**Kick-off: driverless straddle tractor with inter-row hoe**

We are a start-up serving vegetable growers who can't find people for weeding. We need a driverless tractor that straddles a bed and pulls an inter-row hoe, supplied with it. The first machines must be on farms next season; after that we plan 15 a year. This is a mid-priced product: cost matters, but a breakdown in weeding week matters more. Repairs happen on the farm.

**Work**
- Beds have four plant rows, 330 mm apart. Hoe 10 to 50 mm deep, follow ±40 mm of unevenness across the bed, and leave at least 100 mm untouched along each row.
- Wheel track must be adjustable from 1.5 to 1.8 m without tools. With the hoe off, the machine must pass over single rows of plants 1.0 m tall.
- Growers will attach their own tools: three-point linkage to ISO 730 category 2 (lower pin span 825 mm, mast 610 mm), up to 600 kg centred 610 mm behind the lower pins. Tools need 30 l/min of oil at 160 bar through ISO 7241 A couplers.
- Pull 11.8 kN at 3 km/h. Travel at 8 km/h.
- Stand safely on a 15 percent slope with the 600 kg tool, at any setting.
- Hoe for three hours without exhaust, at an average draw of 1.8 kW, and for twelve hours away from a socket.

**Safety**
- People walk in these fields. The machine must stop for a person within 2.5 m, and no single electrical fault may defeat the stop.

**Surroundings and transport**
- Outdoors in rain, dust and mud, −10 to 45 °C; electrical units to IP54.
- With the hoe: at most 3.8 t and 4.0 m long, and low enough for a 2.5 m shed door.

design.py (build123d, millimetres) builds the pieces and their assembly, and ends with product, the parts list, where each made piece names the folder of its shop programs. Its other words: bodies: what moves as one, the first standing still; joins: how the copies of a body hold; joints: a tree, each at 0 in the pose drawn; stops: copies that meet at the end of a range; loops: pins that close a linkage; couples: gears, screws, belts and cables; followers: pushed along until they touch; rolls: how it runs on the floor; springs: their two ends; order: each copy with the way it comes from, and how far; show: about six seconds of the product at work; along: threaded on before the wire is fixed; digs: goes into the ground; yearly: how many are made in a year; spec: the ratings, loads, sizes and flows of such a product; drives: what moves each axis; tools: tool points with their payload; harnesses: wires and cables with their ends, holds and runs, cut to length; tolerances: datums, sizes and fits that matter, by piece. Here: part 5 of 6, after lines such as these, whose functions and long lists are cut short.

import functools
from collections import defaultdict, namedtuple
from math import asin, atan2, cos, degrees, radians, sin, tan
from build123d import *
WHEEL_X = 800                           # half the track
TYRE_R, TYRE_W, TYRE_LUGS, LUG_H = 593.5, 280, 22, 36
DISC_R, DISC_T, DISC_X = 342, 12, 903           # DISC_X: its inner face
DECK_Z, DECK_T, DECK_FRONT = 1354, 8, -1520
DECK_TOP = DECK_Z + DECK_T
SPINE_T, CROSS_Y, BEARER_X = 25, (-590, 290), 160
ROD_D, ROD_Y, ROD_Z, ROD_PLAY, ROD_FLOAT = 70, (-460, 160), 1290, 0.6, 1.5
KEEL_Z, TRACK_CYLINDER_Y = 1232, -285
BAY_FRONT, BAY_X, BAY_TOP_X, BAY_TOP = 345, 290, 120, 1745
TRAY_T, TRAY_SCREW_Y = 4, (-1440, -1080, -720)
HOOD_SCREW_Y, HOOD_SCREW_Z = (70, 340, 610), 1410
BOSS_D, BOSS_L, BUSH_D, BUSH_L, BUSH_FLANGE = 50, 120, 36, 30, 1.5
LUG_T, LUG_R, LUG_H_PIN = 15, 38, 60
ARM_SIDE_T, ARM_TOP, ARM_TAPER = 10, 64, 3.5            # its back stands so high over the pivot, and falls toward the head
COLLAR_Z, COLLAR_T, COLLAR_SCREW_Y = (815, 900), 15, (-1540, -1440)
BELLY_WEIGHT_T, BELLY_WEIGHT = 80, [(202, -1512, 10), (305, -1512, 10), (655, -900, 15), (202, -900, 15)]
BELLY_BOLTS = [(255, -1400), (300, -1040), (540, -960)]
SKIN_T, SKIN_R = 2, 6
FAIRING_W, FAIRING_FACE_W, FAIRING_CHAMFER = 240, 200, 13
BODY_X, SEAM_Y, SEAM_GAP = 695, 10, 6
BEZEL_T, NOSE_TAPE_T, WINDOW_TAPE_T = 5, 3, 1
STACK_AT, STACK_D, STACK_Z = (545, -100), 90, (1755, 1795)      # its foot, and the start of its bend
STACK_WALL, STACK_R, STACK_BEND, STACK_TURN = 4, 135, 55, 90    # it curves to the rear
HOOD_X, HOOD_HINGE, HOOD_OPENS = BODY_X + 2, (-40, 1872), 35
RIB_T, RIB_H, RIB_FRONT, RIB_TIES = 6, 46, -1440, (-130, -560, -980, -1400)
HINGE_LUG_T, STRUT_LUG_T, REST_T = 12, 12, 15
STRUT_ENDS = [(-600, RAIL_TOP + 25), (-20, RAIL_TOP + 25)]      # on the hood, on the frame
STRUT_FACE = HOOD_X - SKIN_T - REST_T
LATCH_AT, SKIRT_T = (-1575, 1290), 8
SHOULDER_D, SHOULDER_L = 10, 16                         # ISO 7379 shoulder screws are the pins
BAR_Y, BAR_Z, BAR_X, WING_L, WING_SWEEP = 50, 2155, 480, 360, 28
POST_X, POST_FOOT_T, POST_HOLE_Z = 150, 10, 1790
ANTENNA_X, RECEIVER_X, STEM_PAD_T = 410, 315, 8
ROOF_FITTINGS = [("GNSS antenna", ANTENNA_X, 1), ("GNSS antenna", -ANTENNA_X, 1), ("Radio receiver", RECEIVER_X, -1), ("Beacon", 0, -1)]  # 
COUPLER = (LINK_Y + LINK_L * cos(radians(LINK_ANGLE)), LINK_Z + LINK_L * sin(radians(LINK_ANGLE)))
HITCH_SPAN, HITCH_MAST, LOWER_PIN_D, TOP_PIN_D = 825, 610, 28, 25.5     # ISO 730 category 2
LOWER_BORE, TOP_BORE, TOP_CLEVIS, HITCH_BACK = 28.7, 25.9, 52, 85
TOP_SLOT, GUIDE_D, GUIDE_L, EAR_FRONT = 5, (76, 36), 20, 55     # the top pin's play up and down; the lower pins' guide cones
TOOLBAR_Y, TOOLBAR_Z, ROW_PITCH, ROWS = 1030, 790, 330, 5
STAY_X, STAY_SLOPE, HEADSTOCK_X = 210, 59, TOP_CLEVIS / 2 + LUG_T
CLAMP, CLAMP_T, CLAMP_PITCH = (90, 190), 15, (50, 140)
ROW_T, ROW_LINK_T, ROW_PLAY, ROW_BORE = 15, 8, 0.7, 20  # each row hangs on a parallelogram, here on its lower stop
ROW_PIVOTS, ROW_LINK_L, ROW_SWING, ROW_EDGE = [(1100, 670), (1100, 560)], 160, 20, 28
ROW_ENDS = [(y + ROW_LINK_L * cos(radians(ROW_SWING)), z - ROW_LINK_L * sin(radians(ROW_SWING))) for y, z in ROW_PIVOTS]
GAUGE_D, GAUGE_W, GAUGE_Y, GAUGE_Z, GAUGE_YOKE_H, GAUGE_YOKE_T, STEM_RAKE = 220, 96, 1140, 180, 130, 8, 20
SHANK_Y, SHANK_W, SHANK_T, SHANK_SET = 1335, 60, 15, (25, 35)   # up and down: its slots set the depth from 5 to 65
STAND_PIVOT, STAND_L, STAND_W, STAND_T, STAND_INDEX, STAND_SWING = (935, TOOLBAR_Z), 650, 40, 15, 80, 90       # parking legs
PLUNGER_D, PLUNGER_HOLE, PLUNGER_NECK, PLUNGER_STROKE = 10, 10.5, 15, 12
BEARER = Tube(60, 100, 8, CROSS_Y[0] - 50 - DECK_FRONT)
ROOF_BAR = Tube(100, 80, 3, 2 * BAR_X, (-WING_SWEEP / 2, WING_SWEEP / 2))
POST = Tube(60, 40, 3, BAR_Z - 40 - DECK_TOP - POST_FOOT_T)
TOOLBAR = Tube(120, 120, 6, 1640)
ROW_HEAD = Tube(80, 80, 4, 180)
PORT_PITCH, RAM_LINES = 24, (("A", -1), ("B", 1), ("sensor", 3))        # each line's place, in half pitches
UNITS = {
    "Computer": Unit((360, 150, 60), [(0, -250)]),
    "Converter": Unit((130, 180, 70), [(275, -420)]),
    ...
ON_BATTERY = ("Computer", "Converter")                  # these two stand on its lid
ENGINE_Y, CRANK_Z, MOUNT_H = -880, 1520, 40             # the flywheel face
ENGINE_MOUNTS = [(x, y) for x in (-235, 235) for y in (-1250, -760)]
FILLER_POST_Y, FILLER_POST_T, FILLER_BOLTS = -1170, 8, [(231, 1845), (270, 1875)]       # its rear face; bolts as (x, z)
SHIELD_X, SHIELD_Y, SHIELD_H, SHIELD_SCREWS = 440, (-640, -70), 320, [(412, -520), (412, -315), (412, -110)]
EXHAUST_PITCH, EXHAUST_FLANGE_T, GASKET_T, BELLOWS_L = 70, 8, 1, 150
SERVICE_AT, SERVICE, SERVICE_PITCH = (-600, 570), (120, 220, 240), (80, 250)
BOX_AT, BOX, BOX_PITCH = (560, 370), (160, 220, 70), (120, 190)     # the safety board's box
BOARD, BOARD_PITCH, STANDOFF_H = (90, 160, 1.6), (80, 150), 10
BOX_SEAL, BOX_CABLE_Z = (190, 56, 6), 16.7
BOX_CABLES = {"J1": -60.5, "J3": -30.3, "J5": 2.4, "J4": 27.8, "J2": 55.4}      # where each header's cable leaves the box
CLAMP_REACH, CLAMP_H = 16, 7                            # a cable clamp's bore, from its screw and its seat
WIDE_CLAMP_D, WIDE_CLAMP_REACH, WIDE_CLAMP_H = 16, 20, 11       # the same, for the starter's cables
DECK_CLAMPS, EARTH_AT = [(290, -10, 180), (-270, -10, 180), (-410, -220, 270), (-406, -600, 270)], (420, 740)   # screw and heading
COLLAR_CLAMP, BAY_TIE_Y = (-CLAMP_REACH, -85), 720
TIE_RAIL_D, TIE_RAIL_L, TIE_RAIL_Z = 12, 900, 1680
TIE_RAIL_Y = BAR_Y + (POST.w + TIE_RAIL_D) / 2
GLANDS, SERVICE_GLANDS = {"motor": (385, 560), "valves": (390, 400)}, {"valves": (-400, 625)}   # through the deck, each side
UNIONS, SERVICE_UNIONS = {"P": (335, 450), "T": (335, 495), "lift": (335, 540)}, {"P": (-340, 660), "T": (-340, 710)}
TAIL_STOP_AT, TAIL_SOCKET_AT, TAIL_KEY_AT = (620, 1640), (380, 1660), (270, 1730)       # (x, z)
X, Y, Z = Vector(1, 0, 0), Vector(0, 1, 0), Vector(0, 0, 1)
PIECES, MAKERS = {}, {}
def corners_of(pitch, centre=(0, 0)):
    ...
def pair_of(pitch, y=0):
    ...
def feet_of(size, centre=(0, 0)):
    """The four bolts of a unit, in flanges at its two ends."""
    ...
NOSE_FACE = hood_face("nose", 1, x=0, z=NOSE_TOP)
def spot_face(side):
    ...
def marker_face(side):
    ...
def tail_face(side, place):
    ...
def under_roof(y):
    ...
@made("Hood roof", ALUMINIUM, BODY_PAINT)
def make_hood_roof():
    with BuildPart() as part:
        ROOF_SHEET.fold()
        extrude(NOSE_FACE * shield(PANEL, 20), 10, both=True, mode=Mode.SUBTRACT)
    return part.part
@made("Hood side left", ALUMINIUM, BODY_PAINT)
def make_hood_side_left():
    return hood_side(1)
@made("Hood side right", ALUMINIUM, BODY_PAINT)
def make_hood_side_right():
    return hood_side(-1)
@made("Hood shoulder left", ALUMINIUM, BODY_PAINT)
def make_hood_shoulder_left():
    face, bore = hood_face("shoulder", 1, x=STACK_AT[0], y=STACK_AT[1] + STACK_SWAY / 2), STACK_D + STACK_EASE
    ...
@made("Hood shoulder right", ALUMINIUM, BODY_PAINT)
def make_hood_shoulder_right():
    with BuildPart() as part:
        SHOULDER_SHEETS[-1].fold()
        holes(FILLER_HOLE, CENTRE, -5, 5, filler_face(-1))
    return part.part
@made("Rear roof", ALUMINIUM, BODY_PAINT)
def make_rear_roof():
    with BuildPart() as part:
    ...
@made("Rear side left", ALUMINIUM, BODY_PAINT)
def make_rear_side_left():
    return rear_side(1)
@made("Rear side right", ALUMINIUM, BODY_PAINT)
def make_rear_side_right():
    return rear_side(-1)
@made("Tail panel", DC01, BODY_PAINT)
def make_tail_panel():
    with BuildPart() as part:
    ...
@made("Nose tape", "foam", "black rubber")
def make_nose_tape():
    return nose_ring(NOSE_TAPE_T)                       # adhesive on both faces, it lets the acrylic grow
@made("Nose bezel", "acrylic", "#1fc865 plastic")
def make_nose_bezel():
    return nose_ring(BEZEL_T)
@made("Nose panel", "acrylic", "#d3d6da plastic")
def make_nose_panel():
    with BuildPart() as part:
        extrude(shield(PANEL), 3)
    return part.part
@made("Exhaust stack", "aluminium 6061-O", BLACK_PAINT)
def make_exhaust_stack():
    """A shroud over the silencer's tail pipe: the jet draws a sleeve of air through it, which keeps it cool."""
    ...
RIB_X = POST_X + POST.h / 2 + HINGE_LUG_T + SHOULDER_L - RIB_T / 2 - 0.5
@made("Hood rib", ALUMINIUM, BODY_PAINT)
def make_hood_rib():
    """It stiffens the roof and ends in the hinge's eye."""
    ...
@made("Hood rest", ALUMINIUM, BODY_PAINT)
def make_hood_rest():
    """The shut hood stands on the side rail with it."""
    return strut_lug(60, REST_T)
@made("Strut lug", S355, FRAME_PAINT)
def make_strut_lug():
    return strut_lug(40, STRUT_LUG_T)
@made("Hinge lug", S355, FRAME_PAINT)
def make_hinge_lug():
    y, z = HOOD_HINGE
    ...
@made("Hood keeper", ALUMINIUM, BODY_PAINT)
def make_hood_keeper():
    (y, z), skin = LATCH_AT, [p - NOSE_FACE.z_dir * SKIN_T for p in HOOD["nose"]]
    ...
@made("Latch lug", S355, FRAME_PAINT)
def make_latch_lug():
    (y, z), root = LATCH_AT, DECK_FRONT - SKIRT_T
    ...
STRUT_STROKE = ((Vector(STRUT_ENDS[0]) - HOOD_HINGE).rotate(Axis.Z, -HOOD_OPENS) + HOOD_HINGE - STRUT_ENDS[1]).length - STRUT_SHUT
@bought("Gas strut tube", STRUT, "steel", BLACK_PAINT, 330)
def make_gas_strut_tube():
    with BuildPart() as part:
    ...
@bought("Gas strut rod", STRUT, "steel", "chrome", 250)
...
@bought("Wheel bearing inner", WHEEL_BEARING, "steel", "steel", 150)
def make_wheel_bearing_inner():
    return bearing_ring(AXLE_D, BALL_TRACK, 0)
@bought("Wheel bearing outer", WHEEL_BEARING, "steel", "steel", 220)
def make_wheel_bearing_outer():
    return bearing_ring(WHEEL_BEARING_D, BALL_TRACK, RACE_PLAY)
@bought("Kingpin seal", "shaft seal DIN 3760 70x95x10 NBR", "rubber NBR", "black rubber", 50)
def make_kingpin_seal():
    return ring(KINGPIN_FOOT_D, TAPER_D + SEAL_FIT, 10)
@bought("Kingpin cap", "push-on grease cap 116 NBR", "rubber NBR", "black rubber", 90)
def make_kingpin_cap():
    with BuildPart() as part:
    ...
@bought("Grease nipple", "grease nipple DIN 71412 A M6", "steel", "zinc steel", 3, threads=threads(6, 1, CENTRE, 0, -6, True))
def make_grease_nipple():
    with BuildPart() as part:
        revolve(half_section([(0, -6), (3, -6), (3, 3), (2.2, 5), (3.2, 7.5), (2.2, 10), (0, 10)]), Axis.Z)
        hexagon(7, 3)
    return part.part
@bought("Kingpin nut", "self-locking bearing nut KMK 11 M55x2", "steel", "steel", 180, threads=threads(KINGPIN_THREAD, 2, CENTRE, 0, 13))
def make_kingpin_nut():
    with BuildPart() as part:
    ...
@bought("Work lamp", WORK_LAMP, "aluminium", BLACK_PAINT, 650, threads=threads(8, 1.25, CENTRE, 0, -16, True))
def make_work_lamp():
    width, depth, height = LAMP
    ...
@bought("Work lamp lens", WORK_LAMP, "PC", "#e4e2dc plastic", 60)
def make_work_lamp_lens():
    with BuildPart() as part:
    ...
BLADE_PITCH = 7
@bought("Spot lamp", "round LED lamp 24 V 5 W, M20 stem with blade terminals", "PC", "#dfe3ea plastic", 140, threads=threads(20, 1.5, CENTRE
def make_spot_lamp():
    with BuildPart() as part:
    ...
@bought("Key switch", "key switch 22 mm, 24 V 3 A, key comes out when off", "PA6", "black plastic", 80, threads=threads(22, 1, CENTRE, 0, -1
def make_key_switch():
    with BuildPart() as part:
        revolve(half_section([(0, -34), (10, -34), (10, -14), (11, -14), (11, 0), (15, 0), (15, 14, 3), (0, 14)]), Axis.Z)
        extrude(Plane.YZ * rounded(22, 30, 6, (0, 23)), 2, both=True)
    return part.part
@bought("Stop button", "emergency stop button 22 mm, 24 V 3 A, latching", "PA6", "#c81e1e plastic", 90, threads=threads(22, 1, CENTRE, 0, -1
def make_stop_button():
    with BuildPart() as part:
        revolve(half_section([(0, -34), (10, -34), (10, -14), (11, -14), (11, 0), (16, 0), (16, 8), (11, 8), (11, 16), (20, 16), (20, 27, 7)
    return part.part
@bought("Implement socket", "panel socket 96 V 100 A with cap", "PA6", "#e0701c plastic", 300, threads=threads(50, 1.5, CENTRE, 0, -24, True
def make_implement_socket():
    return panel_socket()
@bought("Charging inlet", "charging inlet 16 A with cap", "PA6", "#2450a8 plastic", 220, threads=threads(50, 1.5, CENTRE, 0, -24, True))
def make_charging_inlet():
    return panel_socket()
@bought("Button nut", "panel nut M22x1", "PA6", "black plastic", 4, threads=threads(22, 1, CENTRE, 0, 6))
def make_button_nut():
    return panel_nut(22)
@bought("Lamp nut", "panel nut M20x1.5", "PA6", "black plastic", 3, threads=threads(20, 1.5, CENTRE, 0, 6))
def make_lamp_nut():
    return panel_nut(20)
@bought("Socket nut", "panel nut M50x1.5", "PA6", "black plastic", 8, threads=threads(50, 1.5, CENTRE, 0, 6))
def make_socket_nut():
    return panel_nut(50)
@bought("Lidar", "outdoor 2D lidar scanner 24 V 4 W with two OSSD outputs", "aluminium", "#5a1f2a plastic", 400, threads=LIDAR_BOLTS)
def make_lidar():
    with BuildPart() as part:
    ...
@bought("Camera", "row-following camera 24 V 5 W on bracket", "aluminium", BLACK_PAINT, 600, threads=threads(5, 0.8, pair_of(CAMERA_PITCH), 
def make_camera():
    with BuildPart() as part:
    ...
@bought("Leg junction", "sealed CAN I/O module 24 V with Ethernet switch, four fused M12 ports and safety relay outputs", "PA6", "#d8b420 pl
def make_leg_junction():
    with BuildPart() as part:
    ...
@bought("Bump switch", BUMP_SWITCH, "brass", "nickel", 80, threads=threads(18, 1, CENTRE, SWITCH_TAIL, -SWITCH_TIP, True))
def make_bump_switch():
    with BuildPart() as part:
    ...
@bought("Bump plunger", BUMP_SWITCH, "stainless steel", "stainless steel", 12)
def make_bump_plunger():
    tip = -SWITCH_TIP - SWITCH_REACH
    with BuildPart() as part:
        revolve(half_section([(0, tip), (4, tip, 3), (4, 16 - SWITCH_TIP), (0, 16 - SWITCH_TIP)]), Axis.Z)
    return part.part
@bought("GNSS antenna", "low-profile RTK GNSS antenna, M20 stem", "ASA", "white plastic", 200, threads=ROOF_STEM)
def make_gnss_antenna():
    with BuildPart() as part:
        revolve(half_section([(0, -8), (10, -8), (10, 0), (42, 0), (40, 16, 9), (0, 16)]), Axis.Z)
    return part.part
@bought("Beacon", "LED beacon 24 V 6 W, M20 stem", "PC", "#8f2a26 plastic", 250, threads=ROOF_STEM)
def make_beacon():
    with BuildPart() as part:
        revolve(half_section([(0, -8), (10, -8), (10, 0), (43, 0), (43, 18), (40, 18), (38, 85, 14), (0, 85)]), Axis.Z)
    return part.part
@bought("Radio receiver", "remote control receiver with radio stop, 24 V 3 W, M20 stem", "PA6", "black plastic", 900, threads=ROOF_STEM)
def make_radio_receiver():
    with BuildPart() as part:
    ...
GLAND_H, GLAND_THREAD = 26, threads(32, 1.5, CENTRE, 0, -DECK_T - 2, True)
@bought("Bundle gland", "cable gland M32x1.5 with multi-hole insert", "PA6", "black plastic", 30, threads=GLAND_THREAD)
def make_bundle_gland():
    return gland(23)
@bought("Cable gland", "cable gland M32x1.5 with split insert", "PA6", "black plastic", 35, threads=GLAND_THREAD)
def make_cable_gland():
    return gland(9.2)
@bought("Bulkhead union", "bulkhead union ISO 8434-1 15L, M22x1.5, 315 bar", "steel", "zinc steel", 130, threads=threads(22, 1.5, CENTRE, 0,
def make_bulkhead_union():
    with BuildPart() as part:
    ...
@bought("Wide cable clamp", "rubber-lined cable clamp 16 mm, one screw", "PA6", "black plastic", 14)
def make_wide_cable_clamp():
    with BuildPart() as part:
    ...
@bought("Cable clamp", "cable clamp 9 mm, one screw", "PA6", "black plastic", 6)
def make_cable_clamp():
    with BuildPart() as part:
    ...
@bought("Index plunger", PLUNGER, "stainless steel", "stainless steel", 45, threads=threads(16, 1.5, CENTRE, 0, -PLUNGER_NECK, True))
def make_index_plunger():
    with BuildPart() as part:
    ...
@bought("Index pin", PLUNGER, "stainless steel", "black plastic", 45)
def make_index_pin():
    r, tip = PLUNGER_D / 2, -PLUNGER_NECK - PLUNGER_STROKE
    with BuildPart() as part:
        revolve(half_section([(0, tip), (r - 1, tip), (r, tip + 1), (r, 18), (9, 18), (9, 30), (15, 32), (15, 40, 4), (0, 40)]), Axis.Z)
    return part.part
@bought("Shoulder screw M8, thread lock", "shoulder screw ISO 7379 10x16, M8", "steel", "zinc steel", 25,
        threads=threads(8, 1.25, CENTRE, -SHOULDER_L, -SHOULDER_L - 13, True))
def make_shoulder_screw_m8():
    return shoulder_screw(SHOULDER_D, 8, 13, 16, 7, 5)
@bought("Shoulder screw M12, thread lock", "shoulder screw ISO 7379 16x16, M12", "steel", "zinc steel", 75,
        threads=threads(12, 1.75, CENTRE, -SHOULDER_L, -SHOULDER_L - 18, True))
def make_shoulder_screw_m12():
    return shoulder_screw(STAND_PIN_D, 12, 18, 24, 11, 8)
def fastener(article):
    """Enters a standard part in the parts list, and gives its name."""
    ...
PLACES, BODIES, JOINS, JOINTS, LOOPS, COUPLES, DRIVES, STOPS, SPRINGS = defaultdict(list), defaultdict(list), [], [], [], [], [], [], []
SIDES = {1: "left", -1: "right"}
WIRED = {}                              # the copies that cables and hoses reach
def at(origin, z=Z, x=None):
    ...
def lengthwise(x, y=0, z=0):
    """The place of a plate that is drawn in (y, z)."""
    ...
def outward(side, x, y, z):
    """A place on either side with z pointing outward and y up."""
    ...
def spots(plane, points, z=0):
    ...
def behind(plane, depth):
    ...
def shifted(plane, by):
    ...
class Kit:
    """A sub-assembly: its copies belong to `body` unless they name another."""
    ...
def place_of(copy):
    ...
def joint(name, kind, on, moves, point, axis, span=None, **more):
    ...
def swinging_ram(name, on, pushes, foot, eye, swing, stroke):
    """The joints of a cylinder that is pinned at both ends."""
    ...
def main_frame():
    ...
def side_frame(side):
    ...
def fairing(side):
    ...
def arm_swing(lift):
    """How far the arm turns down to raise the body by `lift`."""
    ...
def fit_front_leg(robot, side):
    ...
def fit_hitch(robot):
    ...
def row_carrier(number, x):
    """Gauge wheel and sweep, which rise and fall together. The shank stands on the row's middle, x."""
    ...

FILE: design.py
def row_unit(number, x):
    kit, under, middle = Kit(f"row unit {number}", "hoe"), TOOLBAR_Z - TOOLBAR.h / 2 - CLAMP_T, x + (SHANK_T + ROW_T) / 2
    base = at((x, TOOLBAR_Y, 0), Z, X)
    plate = kit.put("Row plate", base.offset(under))
    head = kit.put("Row head", at(base.offset(under).origin, Y, -Z), -Z, to=[plate])
    bracket = kit.put("Row bracket", lengthwise(middle), Y, to=[head])
    kit.put("Row head cap", base.offset(under - ROW_HEAD.length - GAUGE_YOKE_T), -Z, to=[head])
    carrier, carrier_plate = row_carrier(number, x)
    kit.take(carrier, Y)
    upper, lower = (f"row {number} {level} links" for level in ("upper", "lower"))
    roots, ends = ([Vector(middle, *p) for p in points] for points in (ROW_PIVOTS, ROW_ENDS))
    for body, root, end in zip((upper, lower), roots, ends):
        for way in (X, -X):
            kit.put("Row link", at(root + way * ((ROW_T + ROW_LINK_T) / 2 + ROW_PLAY), X, end - root), way, 30, body=body)
        for point in (root, end):
            kit.pin("Row pin", point, X, body)
    joint(upper, "hinge", "hoe", upper, roots[0], X, (0, 2 * ROW_SWING))
    joint(carrier.body, "hinge", upper, carrier.body, ends[0], X, (-2 * ROW_SWING, 0))
    joint(lower, "hinge", "hoe", lower, roots[1], X, (0, 2 * ROW_SWING))
    LOOPS.append({"between": [lower, carrier.body], "at": ends[1], "axis": X})
    STOPS.extend({"joint": upper, "at": angle, "between": [carrier_plate, bracket]} for angle in (0, 2 * ROW_SWING))
    return kit


def fit_parking_leg(kit, side, cap):
    """It lies back in work, and swings down ahead of the toolbar before the hoe is unhitched."""
    name, out, end = f"parking leg {SIDES[side]}", X * side, TOOLBAR.length / 2
    stops = kit.fasten("ISO4762 M8x16", outward(side, end + STAND_T, 0, 0), [(side * y, z) for y, z in STAND_STOPS])
    leg = kit.put("Parking leg", lengthwise(side * (end + STAND_T + SHOULDER_L / 2), *STAND_PIVOT), out, body=name)
    kit.put("Shoulder screw M12, thread lock", outward(side, end + STAND_T + SHOULDER_L, *STAND_PIVOT), out, 40)
    bolt, lock = kit.plunger(f"{name} lock", outward(side, end + 1.5 * STAND_T + SHOULDER_L / 2, *STAND_HOLES[0]), name)
    joint(name, "hinge", "hoe", name, place_of(leg).origin, -X, (0, STAND_SWING), after=lock, holds_by=[bolt, cap])
    STOPS.extend({"joint": name, "at": angle, "between": [leg, screw]} for angle, screw in zip((0, STAND_SWING), stops))


def hoe():
    kit, top = Kit("inter-row hoe", "hoe"), TOOLBAR_Z + TOOLBAR.h / 2
    bar, caps = kit.put("Toolbar", at((-TOOLBAR.length / 2, TOOLBAR_Y, TOOLBAR_Z), Z, X)), {}
    for side in SIDES:
        rise = Vector(-side * cos(radians(STAY_SLOPE)), 0, sin(radians(STAY_SLOPE)))
        kit.put("Hoe ear", lengthwise(side * (HITCH_SPAN / 2 - GUIDE_L - LUG_T / 2), *COUPLER), X * side, 540, [bar])
        stay = kit.put("Headstock stay", at((side * STAY_X, TOOLBAR_Y, top), Y * side, rise), Y, 100, [bar])
        kit.put("Headstock plate", lengthwise(side * (HEADSTOCK_X - LUG_T / 2), *COUPLER), -Y, 100, [stay])
        caps[side] = kit.put("Toolbar cap", lengthwise(side * (TOOLBAR.length + STAND_T) / 2), X * side, to=[bar])
    for side in SIDES:
        seat = outward(side, HITCH_SPAN / 2 - GUIDE_L, COUPLER[0] + HITCH_BACK, COUPLER[1] - (LOWER_BORE - LOWER_PIN_D) / 2)
        kit.put("Lower hitch pin", seat, X * side)
        kit.fasten(f"ISO4035 M{STUD_THREAD}x{PIN_PITCH}", behind(seat, LUG_T))
        fit_parking_leg(kit, side, caps[side])
    for row in range(ROWS):
        x = (row - (ROWS - 1) / 2) * ROW_PITCH
        kit.take(row_unit(row + 1, x), -Z, 60)
        clamp = at((x, TOOLBAR_Y, top), Z, X)
        kit.put("Row clamp", clamp, Z, 30)
        kit.fasten("ISO4017 M12x150", clamp, corners_of(CLAMP_PITCH), CLAMP_T)
    return kit

def roof_bar():
    kit = Kit("roof bar and posts", "frame")
    foot = kit.put("Post foot", at((0, BAR_Y, DECK_TOP), Z, X))
    posts = [kit.put("Roof post", at((side * POST_X, BAR_Y, DECK_TOP + POST_FOOT_T), -X, Z), Z, to=[foot]) for side in SIDES]
    bar = kit.put("Roof bar", at((-BAR_X, BAR_Y, BAR_Z), Z, X), Z, to=posts)
    kit.put("Tie rail", at((0, TIE_RAIL_Y, TIE_RAIL_Z), X, Y), Y, to=posts)
    for side, post in zip(SIDES, posts):
        kit.put("Hinge lug", lengthwise(side * (POST_X + (POST.h + HINGE_LUG_T) / 2)), X * side, to=[post])
    for side in SIDES:
        root, way = Vector(side * BAR_X, BAR_Y, BAR_Z), Vector(side * cos(radians(WING_SWEEP)), -sin(radians(WING_SWEEP)))
        wing = kit.put("Roof wing", at(root, Z * side, way), way, to=[bar])
        kit.put("Wing cap", at(root + way * WING_L, way, Z.cross(way)), way, to=[wing])
    seats = [(piece, at((x, BAR_Y, BAR_Z + up * ROOF_BAR.h / 2), Z * up, X)) for piece, x, up in ROOF_FITTINGS]
    for _, seat in seats:
        kit.put("Stem pad", seat, seat.z_dir, to=[bar])
    for piece, seat in seats:
        kit.put(piece, seat.offset(STEM_PAD_T), seat.z_dir)
    return kit


def fit_front_hood(robot):
    kit, rests = Kit("front hood", "hood"), []
    roof = kit.put("Hood roof", Plane.XY)
    keeper = kit.put("Hood keeper", lengthwise(0), Y, to=[roof])
    for side, name in SIDES.items():
        WIRED["rib", side] = kit.put("Hood rib", lengthwise(side * RIB_X), -Z, to=[roof])
        shoulder = kit.put(f"Hood shoulder {name}", Plane.XY, X * side + Z, to=[roof])
        wall = kit.put(f"Hood side {name}", Plane.XY, X * side, to=[roof, shoulder])
        rests.append(kit.put("Hood rest", outward(side, STRUT_FACE, *STRUT_ENDS[0]), -X * side, to=[wall]))
    kit.put("Exhaust stack", at((*STACK_AT, STACK_Z[0]), Z, X.rotate(Axis.Z, STACK_TURN)), Z, 100, ["Hood shoulder left-1"])
    below = roof
    for piece, height in (("Nose tape", 0), ("Nose bezel", NOSE_TAPE_T), ("Nose panel", NOSE_TAPE_T + BEZEL_T)):
        below = kit.put(piece, NOSE_FACE.offset(height), NOSE_FACE.z_dir, to=[below], join="glue")
    for side in SIDES:
        WIRED["spot", side] = kit.panel_mount("Spot lamp", spot_face(side), "Lamp nut")
    struts = {side: [Vector(side * (STRUT_FACE - SHOULDER_L / 2), *end) for end in STRUT_ENDS] for side in SIDES}
    for side, (top, foot) in struts.items():
        bodies = swinging_ram(f"gas strut {SIDES[side]}", kit.body, "frame", top, foot, (-2, 9), (0, round(STRUT_STROKE + 0.05, 1)))
        kit.ram(("Gas strut tube", "Gas strut rod"), top, foot, X, bodies, -X * side, 30)
        kit.put("Shoulder screw M8, thread lock", at(top - X * side * SHOULDER_L / 2, -X * side), -X * side, 31)
    robot.take(kit, [Vector(0, -10, 90), Vector(0, -300, 40), Z * 800])
    for side, (_, foot) in struts.items():
        robot.put("Shoulder screw M8, thread lock", outward(side, RIB_X + RIB_T / 2 + 0.5, *HOOD_HINGE), X * side, 31)
        robot.put("Shoulder screw M8, thread lock", at(foot - X * side * SHOULDER_L / 2, -X * side), [-X * side * 31, Y * 45, X * side * 300])
    bolt, lock = robot.plunger("hood latch", lengthwise(RIB_T / 2 + 2 + PLUNGER_NECK, *LATCH_AT), "frame")
    joint(kit.body, "hinge", "frame", kit.body, (0, *HOOD_HINGE), -X, (0, HOOD_OPENS), after=lock, holds_by=[bolt, keeper])
    STOPS.append({"joint": kit.body, "at": 0, "between": [rests[0], "Side rail-1"]})
    STOPS.append({"joint": kit.body, "at": HOOD_OPENS, "between": ["Gas strut rod-1", "Gas strut tube-1"]})


def rear_hood():
    """It lifts off for the 96 V fuses; only the marker lamps' blades are pulled."""
    kit = Kit("rear hood", "frame")
    roof = kit.put("Rear roof", Plane.XY)
    for side, name in SIDES.items():
        kit.put(f"Rear side {name}", Plane.XY, X * side, to=[roof])
    for side in SIDES:
        WIRED["marker", side] = kit.panel_mount("Spot lamp", marker_face(side), "Lamp nut")
    return kit


def fit_deck_units(robot):
    deck = at((0, 0, DECK_TOP), Z, X)
    WIRED["deck clamps"] = [robot.clamp((x, y, DECK_TOP), Z, X.rotate(Axis.Z, heading), "Wide cable clamp", WIDE_CLAMP_REACH) for x, y, heading in DECK_CLAMPS]
    for side, name in SIDES.items():
        robot.put(f"Belly weight {name}", deck.offset(-DECK_T - BELLY_WEIGHT_T), -Z, 90)
        robot.fasten("ISO4017 M16x40", deck, [(side * x, y) for x, y in BELLY_BOLTS])
    robot.put("Heat shield", Plane.XY, Z)
    robot.fasten("ISO7380 M5x10", deck, SHIELD_SCREWS, SKIN_T)
    for side, socket in ((1, "Charging inlet"), (-1, "Implement socket")):
        WIRED["tail stop", side] = robot.panel_mount("Stop button", tail_face(side, TAIL_STOP_AT), "Button nut")
        robot.panel_mount(socket, tail_face(side, TAIL_SOCKET_AT), "Socket nut")
    robot.panel_mount("Key switch", tail_face(1, TAIL_KEY_AT), "Button nut")
    for spot in spots(deck, ENGINE_MOUNTS):
        robot.put("Engine mount", spot, Z)
    crank = at((0, ENGINE_Y, CRANK_Z), Z, X)
    robot.unit([("Diesel engine", crank), ("Generator", crank)], Z, 200)
    robot.fasten("ISO4017 M10x25", deck, ENGINE_MOUNTS, MOUNT_H + 12)
    robot.put("Exhaust gasket", shifted(OUTLET, crank.origin), X)
    downpipe, outlet = Kit("exhaust downpipe", "frame"), shifted(OUTLET, crank.origin + X * GASKET_T)
    pipe = downpipe.put("Exhaust pipe", at(outlet.origin, Z, X))
    downpipe.put("Exhaust flange", outlet, -X, to=[pipe])
    robot.take(downpipe, X, 60)
    robot.fasten("ISO4017 M8x20", outlet, pair_of(EXHAUST_PITCH), EXHAUST_FLANGE_T)
    bellows = robot.put("Exhaust bellows", at(outlet.origin + EXHAUST_RUN, Y), Y, 40, [pipe], "clamp")
    robot.put("Earth stud", spots(deck, [EARTH_AT])[0], Z)
    for side, piece in ((1, "Header tank"), (-1, "Filler neck")):
        robot.put(piece, Plane.XY, Y)
        robot.fasten("ISO4017 M8x20", at((0, FILLER_POST_Y - FILLER_POST_T, 0), -Y, X), [(side * x, z) for x, z in FILLER_BOLTS])
    for group, side, glands, unions in ((1, 1, GLANDS, UNIONS), (-1, -1, GLANDS, UNIONS), ("service", 1, SERVICE_GLANDS, SERVICE_UNIONS)):
        for name, (x, y) in glands.items():
            WIRED[f"{name} gland", group] = robot.put("Bundle gland" if name == "motor" else "Cable gland", spots(deck, [(side * x, y)])[0], Z)
        for name, (x, y) in unions.items():
            WIRED[f"{name} union", group] = robot.put("Bulkhead union", spots(deck, [(side * x, y)])[0], Z)
    for piece, unit in reversed(UNITS.items()):
        for spot in spots(deck, unit.places, BATTERY.size[2] if piece in ON_BATTERY else 0):
            robot.put(piece, spot, *{"Silencer": (Y, 40, [bellows], "clamp"), "Radiator": (-Y, 200)}.get(piece, (Z, 500)))
            robot.fasten("ISO4017 M8x20", spot, feet_of(unit.size), FOOT_FLANGE)
    under = at((*SERVICE_AT, DECK_Z), Z, X)
    robot.put("Service valves", under, -Z)
    robot.fasten("ISO4017 M8x20", behind(under, FOOT_FLANGE), corners_of(SERVICE_PITCH), path=[-Z * 30, X * 400, -Z * 1200])

    box, floor = Kit("board on its tray", "frame"), at((*BOX_AT, DECK_TOP), Z, X)
    tray = box.put("Board tray", at(floor.origin, Z, Y))
    for spot in spots(floor, corners_of(BOARD_PITCH)):
        box.put(fastener(f"STANDOFF M3x{STANDOFF_H}"), spot, -Z, 15, [tray], "press")
    box.put("Safety board", floor.offset(STANDOFF_H), Z, 80)
    box.fasten("ISO7045 M3x6", floor, corners_of(BOARD_PITCH), STANDOFF_H + BOARD[2])
    robot.take(box, Z, 200)
    for spot in spots(floor, corners_of(BOX_PITCH), BOX_T):
        robot.put("Cover pillar", spot, Z, 80)
    return floor


def build_robot():
    robot = Kit("robot", "frame")
    robot.take(main_frame())
    eyes = []
    for side in SIDES:
        kit, eye = side_frame(side)
        robot.take(kit, -Z, 150)
        eyes.append(eye)
    for y in ROD_Y:
        robot.put("Track rod", at((0, y, ROD_Z), X, -Z), X, TRACK_ROD_L + 10)
        robot.fasten("ISO4017 M12x45", at((0, y, KEEL_Z), -Z))
    for eye in eyes:
        robot.pin("Clevis pin", eye, Y)
    for side in SIDES:
        fit_front_leg(robot, side)
    fit_hitch(robot)
    box = fit_deck_units(robot)
    robot.take(roof_bar(), Z, 400)
    robot.fasten("ISO4017 M8x20", at((0, BAR_Y, DECK_TOP + POST_FOOT_T), Z, X), POST_FOOT_BOLTS, path=[Z * 250, Y * 30, Z * 300, Y * 900])
    for side in SIDES:
        robot.take(fairing(side), -Y, 450)
        for k in (1, -1):
            wall = at((side * WHEEL_X + k * (FAIRING_W / 2 + SKIN_T), 0, 0), X * k, Y * k)
            WIRED["last"] = robot.fasten("ISO7380 M8x16", wall, [(k * y, z) for y in COLLAR_SCREW_Y for z in COLLAR_Z], body=f"head {SIDES[side]}")[-1]

    # Hoses and harnesses are laid here; covers, drive wheels and the hoe follow.
    lid = Kit("board cover with its seal", "frame")
    cover = lid.put("Board cover", behind(box, -BOX[2]))
    lid.put("Cable seal", lengthwise(BOX_AT[0] - BOX[0] / 2 - BOX_SEAL[2], BOX_AT[1], DECK_TOP), -X, to=[cover], join="glue")
    robot.take(lid, Z, 100)
    robot.fasten("ISO7380 M5x10", box, corners_of(BOX_PITCH), BOX[2])
    tray = at((0, 0, DECK_Z - BEARER.h - TRAY_T), Z, X)
    robot.put("Belly tray", tray, -Z, 12)
    robot.fasten("ISO7380 M8x16", behind(tray, 0), [(x, -y) for x in (-BEARER_X, BEARER_X) for y in TRAY_SCREW_Y])
    for side, name in SIDES.items():
        cover, middle, wheel = WIRED["arm cover", side], outward(side, WHEEL_X, 0, TYRE_R), f"drive wheel {name}"
        robot.put("Arm cover", cover, cover.z_dir, 30, body=f"arm {name}")
        robot.fasten("ISO7380 M5x10", cover, [(x, y * (BOSS_L - ARM_SIDE_T) / 2) for x in ARM_COVER_SCREWS for y in (-1, 1)], SKIN_T, f"arm {name}")
        kit = Kit(f"tyre and disc {name}", wheel)
        WIRED["drive tyre", side], _ = kit.unit([("Drive tyre", at(middle.origin, -X, Y)), ("Drive rim", middle)])
        kit.put("Wheel disc", middle.offset(DISC_SEAT), X * side)
        kit.fasten("ISO4032 M16", middle, RIM_BOLTS, DISC_SEAT + DISC_T)
        robot.take(kit, X * side)
        robot.unit([("Wheel nut", spot, wheel) for spot in spots(middle, HUB_BOLTS, DISC_SEAT + DISC_T)], X * side)
    fit_front_hood(robot)
    robot.take(rear_hood(), [Z * 20, Y * 75, Z * 80, Y * 25, Z * 290, Y * 900])
    for side in SIDES:
        robot.fasten("ISO7380 M8x16", outward(side, BODY_X, 0, HOOD_SCREW_Z), [(side * y, 0) for y in HOOD_SCREW_Y])
    robot.take(hoe(), [Z * 65, Y * 200])
    robot.hitch_pin("Top hitch pin", (0, COUPLER[0] + HITCH_BACK, COUPLER[1] + HITCH_MAST), X)
    return robot


ROBOT = build_robot()


# ---------------------------------------------------------------- cables and hoses
#
# Rails
#   96 V  traction battery, 175 A lasting and 250 A peak, behind its BMS and 200 A fuse; the generator adds 125 A through the rectifier,
#         the charger 27 A. The computer shares out what they give. The contactor box fuses each line: drive inverters 2 x 125 A,
#         hydraulic unit and rectifier 160 A, implement 100 A, charger 30 A, converter 16 A.
#   230 V inlet to charger only. Its earth goes on from the charger's case to a stud on the frame.
#   24 V  converter 20 A, buffered by the starter battery. The key switch works that battery's isolating relay: with the key out, nothing
#         has 24 V and the main contactors are open. Terminal fuses: starter 100 A (16 mm2), converter 25 A (4), computer 16 A (2.5),
#         safety board 5 A (0.75), key 1 A. The computer fuses each trunk at 7.5 A (2 x 0.5) and its other outputs at 1 A; valve blocks
#         and leg junctions fuse each sensor at 1 A and the work lamp at 3 A. The radiator fan runs from the engine's own alternator.
# Drivers and inputs
#   Wheel motor, brake, encoder, thermistor    its inverter, by "Motor left" or "Motor right"
#   Pump motor, hitch valve, oil cooler's fan  the hydraulic unit's own inverter, by "Pump supply" and "Pump bus"
#   Track, height and arm cylinders            the CAN module of their valve block, by "Valves left" or "Valves right"
#   Linear encoders of all cylinders           the same module, by "Track left sensor" and the like
#   Lamp, camera, lidar, bump switch, button   the leg junction, by "Leg left" or "Leg right"
#   Antennas, beacon, radio stop, small lamps  the computer
# Data
#   Camera and lidar each have a 100BASE-T1 pair to the switch in the leg junction. One twisted, screened pair goes on from there to the
#   switch in the valve block's module, and another to the computer.
# Stop circuit
#   Two channels, one on plus and one on minus, run through four buttons, two bump switches, both lidars' outputs and the radio stop to
#   self-holding relays on the safety board. Each channel feeds a main contactor of its own, one safe-torque-off input of each inverter,
#   which also cuts the brake, and one run input of the diesel. The board resets only from the remote control, and only when the mirror
#   contacts show that both main contactors have dropped. The bump guards are the last resort. The two channels only pass through the computer, the valve blocks and the leg junctions, whose insides
#   aren't drawn

HARNESSES = []
COLOURS = ["brown", "blue", "white", "green", "yellow", "grey", "pink", "red", "black", "violet", "orange", "white-green"]
HOSE, HOSE_D = "hydraulic hose 13x6 black, 225 bar", 13
PHASES, DC_BUS, SUPPLY, CAN = ["U", "V", "W"], ["+96V", "-96V"], ["+24V", "GND"], ["CAN_H", "CAN_L"]
TRUNK = [*SUPPLY, *SUPPLY, *CAN, "STOP_A_OUT", "STOP_A_IN", "STOP_B_OUT", "STOP_B_IN"]
TRUNK_CABLE, RUN = "12x0.5 screened twisted-pair robot cable", ["RUN_A", "RUN_B", "GND"]
FEEDBACK = ["+5V", "0V", "SIN", "COS", "PTC_1", "PTC_2", "BRAKE_P", "BRAKE_N"]

# Free lengths between the ends and holds of each harness, run by run
CUTS = {
    "Battery": [265], "Drive supply left": [345], "Drive supply right": [345], "Pump supply": [240, 490], "Generator phases": [420],
    "Rectifier output": [1135, 235], "Implement supply": [860], "Starter": [460, 580, 270, 395, 490], "Key": [820], "Converter input": [205, 370],
    "Converter output": [575], "Charger output": [825], "Charger mains": [280], "Earth": [305], "Control supply": [235, 360, 430],
    "Inverter bus": [635], "Drive bus": [735], "Pump bus": [515], "Torque off left": [490], "Torque off right": [605], "Torque off pump": [600],
    "Engine stop": [910], "Battery bus": [405], "Engine bus": [505], "Fan": [235], "Contactor coils": [590], "Stop circuit": [1025],
    "Service valves": [745, 765, 180], "Nose lamps": [420, 465, 450, 450, 265, 295, 255, 590], "Tail": [920, 235, 680, 580, 135, 380, 590, 135, 380],
    "Antenna left": [910], "Receiver": [810], "Antenna right": [910], "Beacon": [790], "Fuel feed": [440], "Fuel return": [495], "Fuel filler": [345],
    "Coolant filler": [490], "Coolant vent": [305], "Coolant top": [111], "Coolant bottom": [81], "Service oil P above": [315],
    "Service oil P below": [270], "Service oil T above": [365], "Service oil T below": [275], "Motor left": [550, 660, 1160], "Brake left": [36],
    "Encoder left": [80], "Oil left P above": [1085], "Oil left P below": [550], "Oil left T above": [1080], "Oil left T below": [605],
    "Oil left lift above": [1080], "Oil left lift below": [660], "Height left A": [505], "Track left A": [365], "Arm left A": [195],
    "Hitch left A": [730], "Height left B": [555], "Track left B": [330], "Arm left B": [225], "Hitch left B": [655], "Height left sensor": [565],
    "Track left sensor": [265], "Arm left sensor": [195], "Hitch left sensor": [550], "Valves left": [325, 565, 560], "Leg left": [740, 485, 395, 320],
    "Lamp left": [215], "Camera left": [250], "Button left": [145], "Bumper left": [305, 510, 400], "Motor right": [550, 660, 1160],
    "Brake right": [36], "Encoder right": [80], "Oil right P above": [190], "Oil right P below": [550], "Oil right T above": [190],
    "Oil right T below": [605], "Oil right lift above": [190], "Oil right lift below": [660], "Height right A": [505], "Track right A": [365],
    "Arm right A": [195], "Hitch right A": [730], "Height right B": [555], "Track right B": [330], "Arm right B": [225], "Hitch right B": [655],
    "Height right sensor": [565], "Track right sensor": [265], "Arm right sensor": [195], "Hitch right sensor": [550], "Valves right": [325, 565, 560],
    "Leg right": [740, 485, 395, 320], "Lamp right": [215], "Camera right": [250], "Button right": [145], "Bumper right": [305, 510, 400],
}


def way_of(plane, local):
    return plane.from_local_coords(local) - plane.origin


def port(copy, name, **more):
    """The end of a cable or hose at a unit's socket."""
    socket, plane = PORTS[copy.rpartition("-")[0]][name], place_of(copy)
    return {"on": copy, "by": socket.by, "at": plane.from_local_coords(Vector(socket.at) + socket.out * PORT_H),
            "out": way_of(plane, socket.out), "row": way_of(plane, socket.row), "keyed": f"label: {name}", **more}


def stem(copy, **more):
    (z, by), plane = STEMS[copy.rpartition("-")[0]], place_of(copy)
    return {"on": copy, "by": by, "at": plane.offset(z).origin, "out": (plane.z_dir * z).normalized(), "row": plane.x_dir, **more}


def header(ref):
    return {"board": "Safety board-1", "ref": ref, "keyed": f"coding tabs for {ref}"}


def in_gland(copy):
    return {"by": copy, "at": place_of(copy).offset((GLAND_H - DECK_T) / 2).origin, "along": -place_of(copy).z_dir}


def in_clamp(copy, height=CLAMP_H):
    return {"by": copy, "at": place_of(copy).offset(height).origin, "along": place_of(copy).x_dir}


def through_seal(ref):
    """A header's cable runs straight through the seal of the box."""
    return [(BOX_AT[0] - BOX[0] / 2 - out, BOX_AT[1] + BOX_CABLES[ref], DECK_TOP + BOX_CABLE_Z) for out in (-4, 12)]


def on_rail(x, heading, across):
    """A tie on top of the rail, round a bundle that crosses it at `heading` degrees from x."""
    return {"tie": "Tie rail-1", "at": [x, TIE_RAIL_Y, TIE_RAIL_Z + (TIE_RAIL_D + across) / 2], "along": X.rotate(Axis.Z, heading)}


def cable(kind, nets, amps, start="a", end="b", pins=None, **more):
    """A cable whose cores carry `nets`, from `pins` to the pins 1, 2 and so on. Supply cores carry `amps`."""
    pins = pins or range(1, len(nets) + 1)
    cores = [[net, str(pin), str(k + 1), "green-yellow" if net == "PE" else COLOURS[k], amps if net in (*SUPPLY, *DC_BUS, "L", "N", "VBAT", *RUN) else 0.1]
             for k, (net, pin) in enumerate(zip(nets, pins))]
    return {"kind": kind, "from": start, "to": end, **({"cores": cores} if cores else {}), **more}


def singles(size, nets, amps, start="a", end="b"):
    colours = ("brown", "black", "grey") if nets is PHASES else ("red", "black")
    return [[net, f"{start}.{k}", f"{end}.{k}", f"{size} mm2 silicone {colour}", amps] for k, (net, colour) in enumerate(zip(nets, colours), 1)]


def harness(name, ends, runs, wires=(), cables=(), holds=None, cover=None, after=None):
    cuts = iter(CUTS.get(name, ()))
    runs = [[item for stop in run[:-1] for item in ([stop, next(cuts, 0)] if isinstance(stop, str) else [list(stop)])] + run[-1:] for run in runs]
    HARNESSES.append({"name": name, "after": after or WIRED["last"], "ends": ends, "holds": holds or {}, "wires": list(wires), "cables": list(cables),
                      "runs": [{"via": run, "cover": cover} for run in runs] if cover else runs})


def one_run(name, a, b, via, **words):
    """From end to end, by points and at most one tie."""
    holds = {"tie": stop for stop in via if isinstance(stop, dict)}
    harness(name, {"a": a, "b": b}, [["a", *["tie" if isinstance(stop, dict) else stop for stop in via], "b"]], holds=holds, **words)


def power_line(name, a, b, size, nets, amps, *via, cover="orange braid"):
    one_run(name, a, b, via, wires=singles(size, nets, amps), cover=cover)


def lead(name, a, b, kind, nets, amps, *via):
    one_run(name, a, b, via, cables=[cable(kind, nets, amps)])


def ready_made(name, a, b, *via, kind=HOSE, d=HOSE_D):
    one_run(name, a, b, via, cables=[cable(kind, (), 0, d=d)])


def can_lead(name, a, b, *via):
    ready_made(name, a, b, *via, kind="CAN bus cable, screened", d=6)


def sensor_lead(name, a, b, *via):
    lead(name, a, b, "4x0.25 robot cable", [*SUPPLY, *CAN], 0.1, *via)


def oil_lines(name, group, valves, above=(), below=(), **size):
    """Each line is two hoses: from the hydraulic unit to a union in the deck, and from there to a valve block."""
    for k, (line, end) in enumerate(valves.items()):
        union, off = functools.partial(port, WIRED[f"{line} union", group]), (k - 0.5) * PORT_PITCH
        ready_made(f"{name} {line} above", port("Hydraulic unit-1", f"{line} {group}"), union("above"), *[Vector(p) + Y * off for p in above], **size)
        ready_made(f"{name} {line} below", union("below"), end, *[Vector(p) + (Y - Z) * off for p in below], **size)


def data_pair(name):
    return [f"{name}_P", f"{name}_N"]


def wire_power():
    box, lugs = functools.partial(port, "Contactor box-1"), functools.partial(port, pitch=16)
    power_line("Battery", port("Traction battery-1", "power"), box("battery"), 50, DC_BUS, 175, (0, 110, 1665))
    for side, inverter in ((1, "Inverter-1"), (-1, "Inverter-2")):
        power_line(f"Drive supply {SIDES[side]}", box(f"drive {side}"), port(inverter, "supply"), 25, DC_BUS, 90, (side * 240, 208, 1660))
    power_line("Pump supply", box("pump"), port("Hydraulic unit-1", "supply"), 35, DC_BUS, 136, on_rail(-215, 215, 22), (-400, -90, 1720), (-500, -165, 1730))
    power_line("Generator phases", lugs("Generator-1", "phases"), lugs("Rectifier-1", "phases"), 35, PHASES, 102, (-300, -840, 1595), (-360, -950, 1580))
    power_line("Rectifier output", port("Rectifier-1", "out"), box("rectifier"), 35, DC_BUS, 125,
               (-400, -820, 1590), (-390, -560, 1580), (-390, -120, 1610), on_rail(-280, 45, 22))
    power_line("Implement supply", box("implement"), stem("Implement socket-1", pitch=16), 35, DC_BUS, 83,
               (-100, 280, 1730), (-250, 400, 1740), (-375, 700, 1665), cover="orange conduit 23")
    clamps = {f"c{k}": in_clamp(clamp, WIDE_CLAMP_H) for k, clamp in enumerate(WIRED["deck clamps"], 1)}
    harness("Starter", {"a": lugs("Starter battery-1", "crank"), "b": lugs("Diesel engine-1", "starter")},
            [["a", (480, 20, 1610), (420, -25, 1460), *clamps, (-335, -800, 1470), (-310, -940, 1490), "b"]], singles(16, SUPPLY, 40), holds=clamps, cover="braid")
    lead("Key", port("Starter battery-1", "key"), stem("Key switch-1", pitch=4), "2x0.5 cable", ["KEY_OUT", "KEY_IN"], 0.1, (560, 300, 1640), (300, 660, 1730))
    lead("Converter input", box("converter"), port("Converter-1", "in"), "2x2.5 cable", DC_BUS, 6, on_rail(190, -55, 9), (250, -180, 1740))
    lead("Converter output", port("Converter-1", "out"), lugs("Starter battery-1", "charge"), "2x4 cable", SUPPLY, 20, (330, -130, 1737), (490, 60, 1690))
    lead("Charger output", port("Charger-1", "out"), box("charger"), "2x6 cable", DC_BUS, 27, (460, 540, 1660), (260, 340, 1760), (100, 275, 1740))
    lead("Charger mains", stem("Charging inlet-1", pitch=10), port("Charger-1", "mains"), "3x2.5 cable", ["L", "N", "PE"], 13, (420, 730, 1655))
    stud = {"on": "Earth stud-1", "by": "ring M6", "at": [*EARTH_AT, DECK_TOP + 6], "out": -X, "row": Z}
    one_run("Earth", port("Charger-1", "earth"), stud, [(440, 740, 1540), (375, 740, 1430)], wires=[["PE", "a.1", "b.1", "4 mm2 flex green-yellow"]])
    harness("Control supply", {"a": lugs("Starter battery-1", "load"), "b": port("Computer-1", "power"), "c": header("J1")},
            [["a", "tie", (220, -30, 1750), "b"], ["a", (500, 200, 1600), (440, 260, 1480), (428, 300, 1405), *through_seal("J1")[::-1], "c"]],
            cables=[cable("2x2.5 cable", SUPPLY, 10), cable("2x0.75 cable", ["VBAT", "GND"], 0.6, end="c", pins=(3, 4))],
            holds={"tie": on_rail(400, 210, 9)})


def wire_control():
    computer = functools.partial(port, "Computer-1")
    left, right, pump = (functools.partial(port, copy) for copy in ("Inverter-1", "Inverter-2", "Hydraulic unit-1"))
    can_lead("Inverter bus", computer("inverters"), left("bus 1"), (0, -30, 1680), (250, -10, 1620), (335, 70, 1580))
    can_lead("Drive bus", left("bus -1"), right("bus 1"), (220, 110, 1590), (-220, 110, 1590))
    can_lead("Pump bus", right("bus -1"), pump("bus"), (-370, 30, 1570), (-420, -150, 1660), (-460, -230, 1700))
    for name, a, b, *via in (("Torque off left", header("J5"), left("stop 1"), *through_seal("J5"), (418, 350, 1430), (425, 210, 1560), (405, 120, 1560)),
                             ("Torque off right", left("stop -1"), right("stop 1"), (200, 120, 1550), (-200, 120, 1550)),
                             ("Torque off pump", right("stop -1"), pump("stop 1"), (-410, 40, 1550), (-440, -200, 1620), (-490, -290, 1690)),
                             ("Engine stop", pump("stop -1"), port("Diesel engine-1", "stop"), (-560, -340, 1690), (-400, -600, 1720), (-130, -760, 1780))):
        lead(name, a, b, "3x0.5 cable", RUN, 0.1, *via)
    can_lead("Battery bus", computer("battery"), port("Traction battery-1", "bus"), (100, -600, 1745), (100, -665, 1700))
    can_lead("Engine bus", computer("engine"), port("Diesel engine-1", "bus"))
    lead("Fan", port("Diesel engine-1", "fan"), port("Radiator-1", "fan"), "2x1.5 cable", SUPPLY, 7, (-240, -1230, 1775))
    lead("Contactor coils", header("J4"), port("Contactor box-1", "coil"), "5x0.5 cable", [*RUN, "MIRROR", "DROPPED"], 0.4,
         *through_seal("J4"), (415, 385, 1425), (330, 300, 1600), (200, 190, 1610))
    lead("Stop circuit", header("J3"), computer("board"), "8x0.25 cable", ["TAIL_A", "LOOP_A", "TAIL_B", "LOOP_B", "ENABLE", "DROPPED", "RESET", "GND"], 0.1,
         *through_seal("J3"), (425, 300, 1368), (435, 40, 1378), (330, -25, 1400), (130, -25, 1560), (80, -50, 1700))
    harness("Service valves", {"a": computer("service"), "b": port("Service valves-1", "bus")},
            [["a", (-230, -460, 1735), (-320, -300, 1725), "tie", (-405, 520, 1630), "gland"], ["gland", "b"]],
            cables=[cable("12x0.5 robot cable", TRUNK[:6], 1, d=9)], holds={"tie": on_rail(-400, 110, 10), "gland": in_gland(WIRED["valves gland", "service"])})

    blades = {"out": Z, "pitch": BLADE_PITCH}           # they pull off when a hood is taken away
    holds = {f"t{k}": {"tie": WIRED["rib", -1], "at": [-RIB_X, y, under_roof(y) - RIB_H - 4], "along": -Y} for k, y in enumerate(RIB_TIES, 1)}
    holds["nose"] = {"by": "glue", "on": "Hood roof-1", "at": NOSE_FACE.from_local_coords((-225, -200, -6)), "along": -NOSE_FACE.y_dir}
    holds["jaw"] = {"by": "glue", "on": "Hood roof-1", "at": NOSE_FACE.from_local_coords((-185, -480, -6)), "along": -NOSE_FACE.y_dir}
    harness("Nose lamps", {"a": computer("spots"), **{name: stem(WIRED["spot", side], **blades) for side, name in SIDES.items()}},
            [["a", (-275, -220, 1770), (-270, -80, 1810), (-220, -50, 1835), *holds], ["jaw", "right"], ["jaw", (-80, -1625, 1440), (200, -1590, 1420), "left"]],
            cables=[cable("2x0.25 robot cable", SUPPLY, 0.2, end=name, pins=pins) for name, pins in (("left", (1, 3)), ("right", (2, 4)))], holds=holds,
            after="@front hood")

    loop = [["+24V", "board.1", "stop 1.1"], ["MID_A", "stop 1.2", "stop -1.1"], ["TAIL_A", "stop -1.2", "board.2"],
            ["GND", "board.3", "stop 1.3"], ["MID_B", "stop 1.4", "stop -1.3"], ["TAIL_B", "stop -1.4", "board.4"],
            ["MARKER_L", "a.1", "marker 1.1"], ["GND", "a.3", "marker 1.2"], ["MARKER_R", "a.2", "marker -1.1"], ["GND", "a.4", "marker -1.2"]]
    ends = {f"{name} {side}": stem(WIRED[copy, side], **words) for side in SIDES
            for name, copy, words in (("stop", "tail stop", {"pitch": 4}), ("marker", "marker", blades))}
    harness("Tail", {"board": header("J2"), "a": computer("markers"), **ends},
            [["board", *through_seal("J2"), (430, 450, 1410), (400, 520, 1640), (150, 560, 1770), (0, 640, 1752), "bay"],
             ["a", "tie", (-30, 330, 1770), (0, 640, 1752), "bay"],
             ["bay", (150, 800, 1755), "y1", "stop 1"], ["y1", (660, 735, 1540), "marker 1"],
             ["bay", (-150, 800, 1755), "y-1", "stop -1"], ["y-1", (-660, 735, 1540), "marker -1"]],
            [[*wire, f"0.5 mm2 flex {colour}", 0.2] for wire, colour in zip(loop, COLOURS)], cover="braid",
            holds={"tie": on_rail(-90, 80, 5), "bay": {"tie": "Hitch bay-1", "at": [0, BAY_TIE_Y, BAY_TOP + 4], "along": Y},
                   **{f"y{side}": {"at": [side * 520, 805, 1690], "along": X * side} for side in SIDES}})

    for side, unit, socket, nets in ((1, "Radio receiver-1", "receiver", TRUNK[2:10]), (-1, "Beacon-1", "beacon", SUPPLY)):
        def up_the_post(off):
            x = side * POST_X + off
            return [(x, BAR_Y - 55, POST_HOLE_Z - 14), (x, BAR_Y - 28, POST_HOLE_Z), (x, BAR_Y, POST_HOLE_Z + 60), (x, BAR_Y, BAR_Z - 45)]
        ready_made(f"Antenna {SIDES[side]}", computer(f"antenna {side}"), stem(f"GNSS antenna-{1 if side > 0 else 2}"), *up_the_post(-5),
                   (side * (POST_X + 50), BAR_Y + 18, BAR_Z + 15), (side * (ANTENNA_X - 40), BAR_Y + 10, BAR_Z - 10), kind="coax RG174", d=2.8)
        end = stem(unit, pitch=2)
        lead(socket.title(), computer(socket, fitted_in_place=True), end, f"{len(nets)}x0.25 cable", nets, 0.3, *up_the_post(3),
             ((side * POST_X + end["at"].X) / 2, BAR_Y - 10, BAR_Z + 18))


def lay_hoses():
    engine, radiator = functools.partial(port, "Diesel engine-1"), functools.partial(port, "Radiator-1")
    ready_made("Fuel feed", port("Fuel tank-1", "feed"), engine("fuel"), (-420, -810, 1720), (-280, -920, 1755), kind="NBR fuel hose 12x6 black", d=12)
    ready_made("Fuel return", port("Fuel tank-1", "return"), engine("return"), (-420, -775, 1755), (-280, -915, 1800), kind="NBR fuel hose 10x5 black", d=10)
    ready_made("Fuel filler", port("Filler neck-1", "out"), port("Fuel tank-1", "fill"), kind="NBR fuel hose 48x38 black", d=48)
    ready_made("Coolant filler", port("Header tank-1", "fill"), radiator("fill"), (245, -1140, 1620), (215, -1270, 1520), kind="EPDM hose 26x19 black", d=26)
    ready_made("Coolant vent", port("Header tank-1", "vent"), radiator("vent"), (135, -1200, 1860), kind="EPDM hose 12x6 black", d=12)
    for name in ("top", "bottom"):
        ready_made(f"Coolant {name}", engine(name), radiator(name), kind="EPDM hose 32x25 black", d=32)
    oil_lines("Service oil", "service", {line: port("Service valves-1", line) for line in SERVICE_UNIONS}, kind="hydraulic hose 20x12 black, 275 bar", d=20)


def wire_side(side):
    name, valve = SIDES[side], functools.partial(port, WIRED["valves", side])

    def mirrored(*points):
        return [(side * x, y, z) for x, y, z in points]
    inverter, motor = f"Inverter-{1 if side > 0 else 2}", functools.partial(port, WIRED["motor", side])
    harness(f"Motor {name}", {"a": port(inverter, "phases", pitch=16), "c": port(inverter, "feedback"), "b": motor(f"leads {side}", pitch=2)},
            [["a", *mirrored((335, 310, 1570), (375, 500, 1550)), "gland"], ["c", *mirrored((335, 290, 1630), (380, 520, 1580)), "gland"],
             ["gland", *mirrored((380, 555, 1050), (370, 420, 690), (410, 200, 700)), "b"]],
            singles(25, PHASES, 82), [cable("8x0.5 screened robot cable", FEEDBACK, 0, "b", "c", range(4, 12), d=8)],
            {"gland": in_gland(WIRED["motor gland", side])}, "braid")
    lead(f"Brake {name}", motor("brake"), port(WIRED["brake", side], "coil"), "2x0.5 cable", FEEDBACK[6:], 1.7)
    lead(f"Encoder {name}", motor("encoder"), port(WIRED["encoder", side], "signal"), "4x0.14 screened cable", FEEDBACK[:4], 0.1)

    over_the_bay = [(-250, 490, 1700), (-130, 490, 1775), (130, 490, 1775), (260, 485, 1640)] if side > 0 else []
    oil_lines(f"Oil {name}", side, {line: valve(line) for line in UNIONS}, over_the_bay, mirrored((340, 410, 1070)))
    for line, k in RAM_LINES:
        off, lay = k * PORT_PITCH / 2, sensor_lead if line == "sensor" else ready_made
        lay(f"Height {name} {line}", valve(f"height {line}"), port(WIRED["height", side], line), *mirrored((366, 10 + off, 885 - off), (385, -190, 868 - off)))
        lay(f"Track {name} {line}", valve(f"track {line}"), port(WIRED["track", side], line),
            *mirrored((410, -15 - off, 1308), (480 - off, -145 - off / 2, 1280)))
        lay(f"Arm {name} {line}", valve(f"arm {line}"), port(WIRED["arm", side], line))
        lay(f"Hitch {name} {line}", valve(f"hitch {line}"), port(WIRED["hitch", side], line),
            *mirrored((415 + off, 330, 990), (480 + off, 490 - off, 960), (555, 460, 1065 - off)))

    def trunk(link):
        return [cable(TRUNK_CABLE, [*TRUNK, *data_pair(link)], 2.5, d=9)]
    harness(f"Valves {name}", {"a": port("Computer-1", f"valves {side}"), "b": valve("bus in", fitted_in_place=True)},
            [["a", *mirrored((200, -30, 1735)), "tie", *mirrored((395, 310, 1650)), "gland", *mirrored((400, 440, 1120), (395, 310, 1040)), "b"]],
            cables=trunk("ETH"), holds={"tie": on_rail(side * 335, 90 - side * 30, 10), "gland": in_gland(WIRED["valves gland", side])})
    junction = functools.partial(port, WIRED["Leg junction", side])
    harness(f"Leg {name}", {"a": valve("bus out"), "b": junction("trunk")},
            [["a", *mirrored((260, -420, 1115), (300, -500, 1110), (450, -497, 1105), (570, -486, 1118)), "knuckle",
              *mirrored((750, -510, 1136), (770, -620, 1128)), "root", "tip", "b"]],
            cables=trunk("LEG"), holds=dict(zip(("knuckle", "root", "tip"), map(in_clamp, [WIRED["knuckle clamp", side], *WIRED["arm clamps", side]]))))

    def in_leg(*points):
        return [(side * WHEEL_X + x, y, z) for x, y, z in points]
    lead(f"Lamp {name}", junction("lamp"), stem(WIRED["lamp", side], pitch=3), "2x0.5 cable", SUPPLY, 1.5, *in_leg((-40, -1490, 1105)))
    lead(f"Camera {name}", junction("camera"), port(WIRED["Camera", side], "data"), "4x0.25 screened twisted-pair cable", [*SUPPLY, *data_pair("CAMERA")], 0.2, *in_leg((-10, -1505, 1010)))
    lead(f"Button {name}", junction("stop"), stem(WIRED["stop", side], pitch=4), "4x0.25 cable", TRUNK[6:10], 0.1, *in_leg((35, -1395, 1105)))
    harness(f"Bumper {name}", {"a": junction("bumper"), "b": port(WIRED["Lidar", side], "data"), "c": stem(WIRED["switch", side])},
            [["a", *in_leg((60, -1465, 1040), (55, -1500, 950), (18, -1524, 918)), "clamp", *in_leg((0, -1660, 860), (0, -1690, 690), (0, -1780, 645)), "b"],
             ["clamp", *in_leg((0, -1640, 850), (0, -1660, 720), (35, -1700, 685)), "c"]],
            cables=[cable("6x0.14 screened twisted-pair cable", [*SUPPLY, *data_pair("LIDAR"), "OSSD_A", "OSSD_B"], 0.2),
                    cable("4x0.14 cable", TRUNK[6:], 0.1, end="c", pins=range(7, 11))],
            holds={"clamp": in_clamp(WIRED["head clamp", side])})


wire_power()
wire_control()
lay_hoses()
wire_side(1)
wire_side(-1)

def copies(piece):
    shape = MAKERS[piece]()
    return [Location(plane) * shape for plane in PLACES[piece]]


def bearing_seats(diameter, heights):
    return {"general": "ISO 2768-mK", "features": [{"at": [diameter / 2, 0, z], "size": [-0.012, 0.012], "ra": 0.8} for z in heights]}


def stance(track, lift):
    """Joint values for a track that is wider by `track` a side, and a body that is higher by `lift`."""
    return {f"{axis} {name}": value for name in SIDES.values() for axis, value in (("track", track), ("height", lift), ("arm", round(arm_swing(lift), 2)))}


if __name__ == "__main__":
    assembly = Compound(children=[
        *copies("Hood roof"),  # Hood roof
        *copies("Hood side left"),  # Hood side left
        *copies("Hood side right"),  # Hood side right
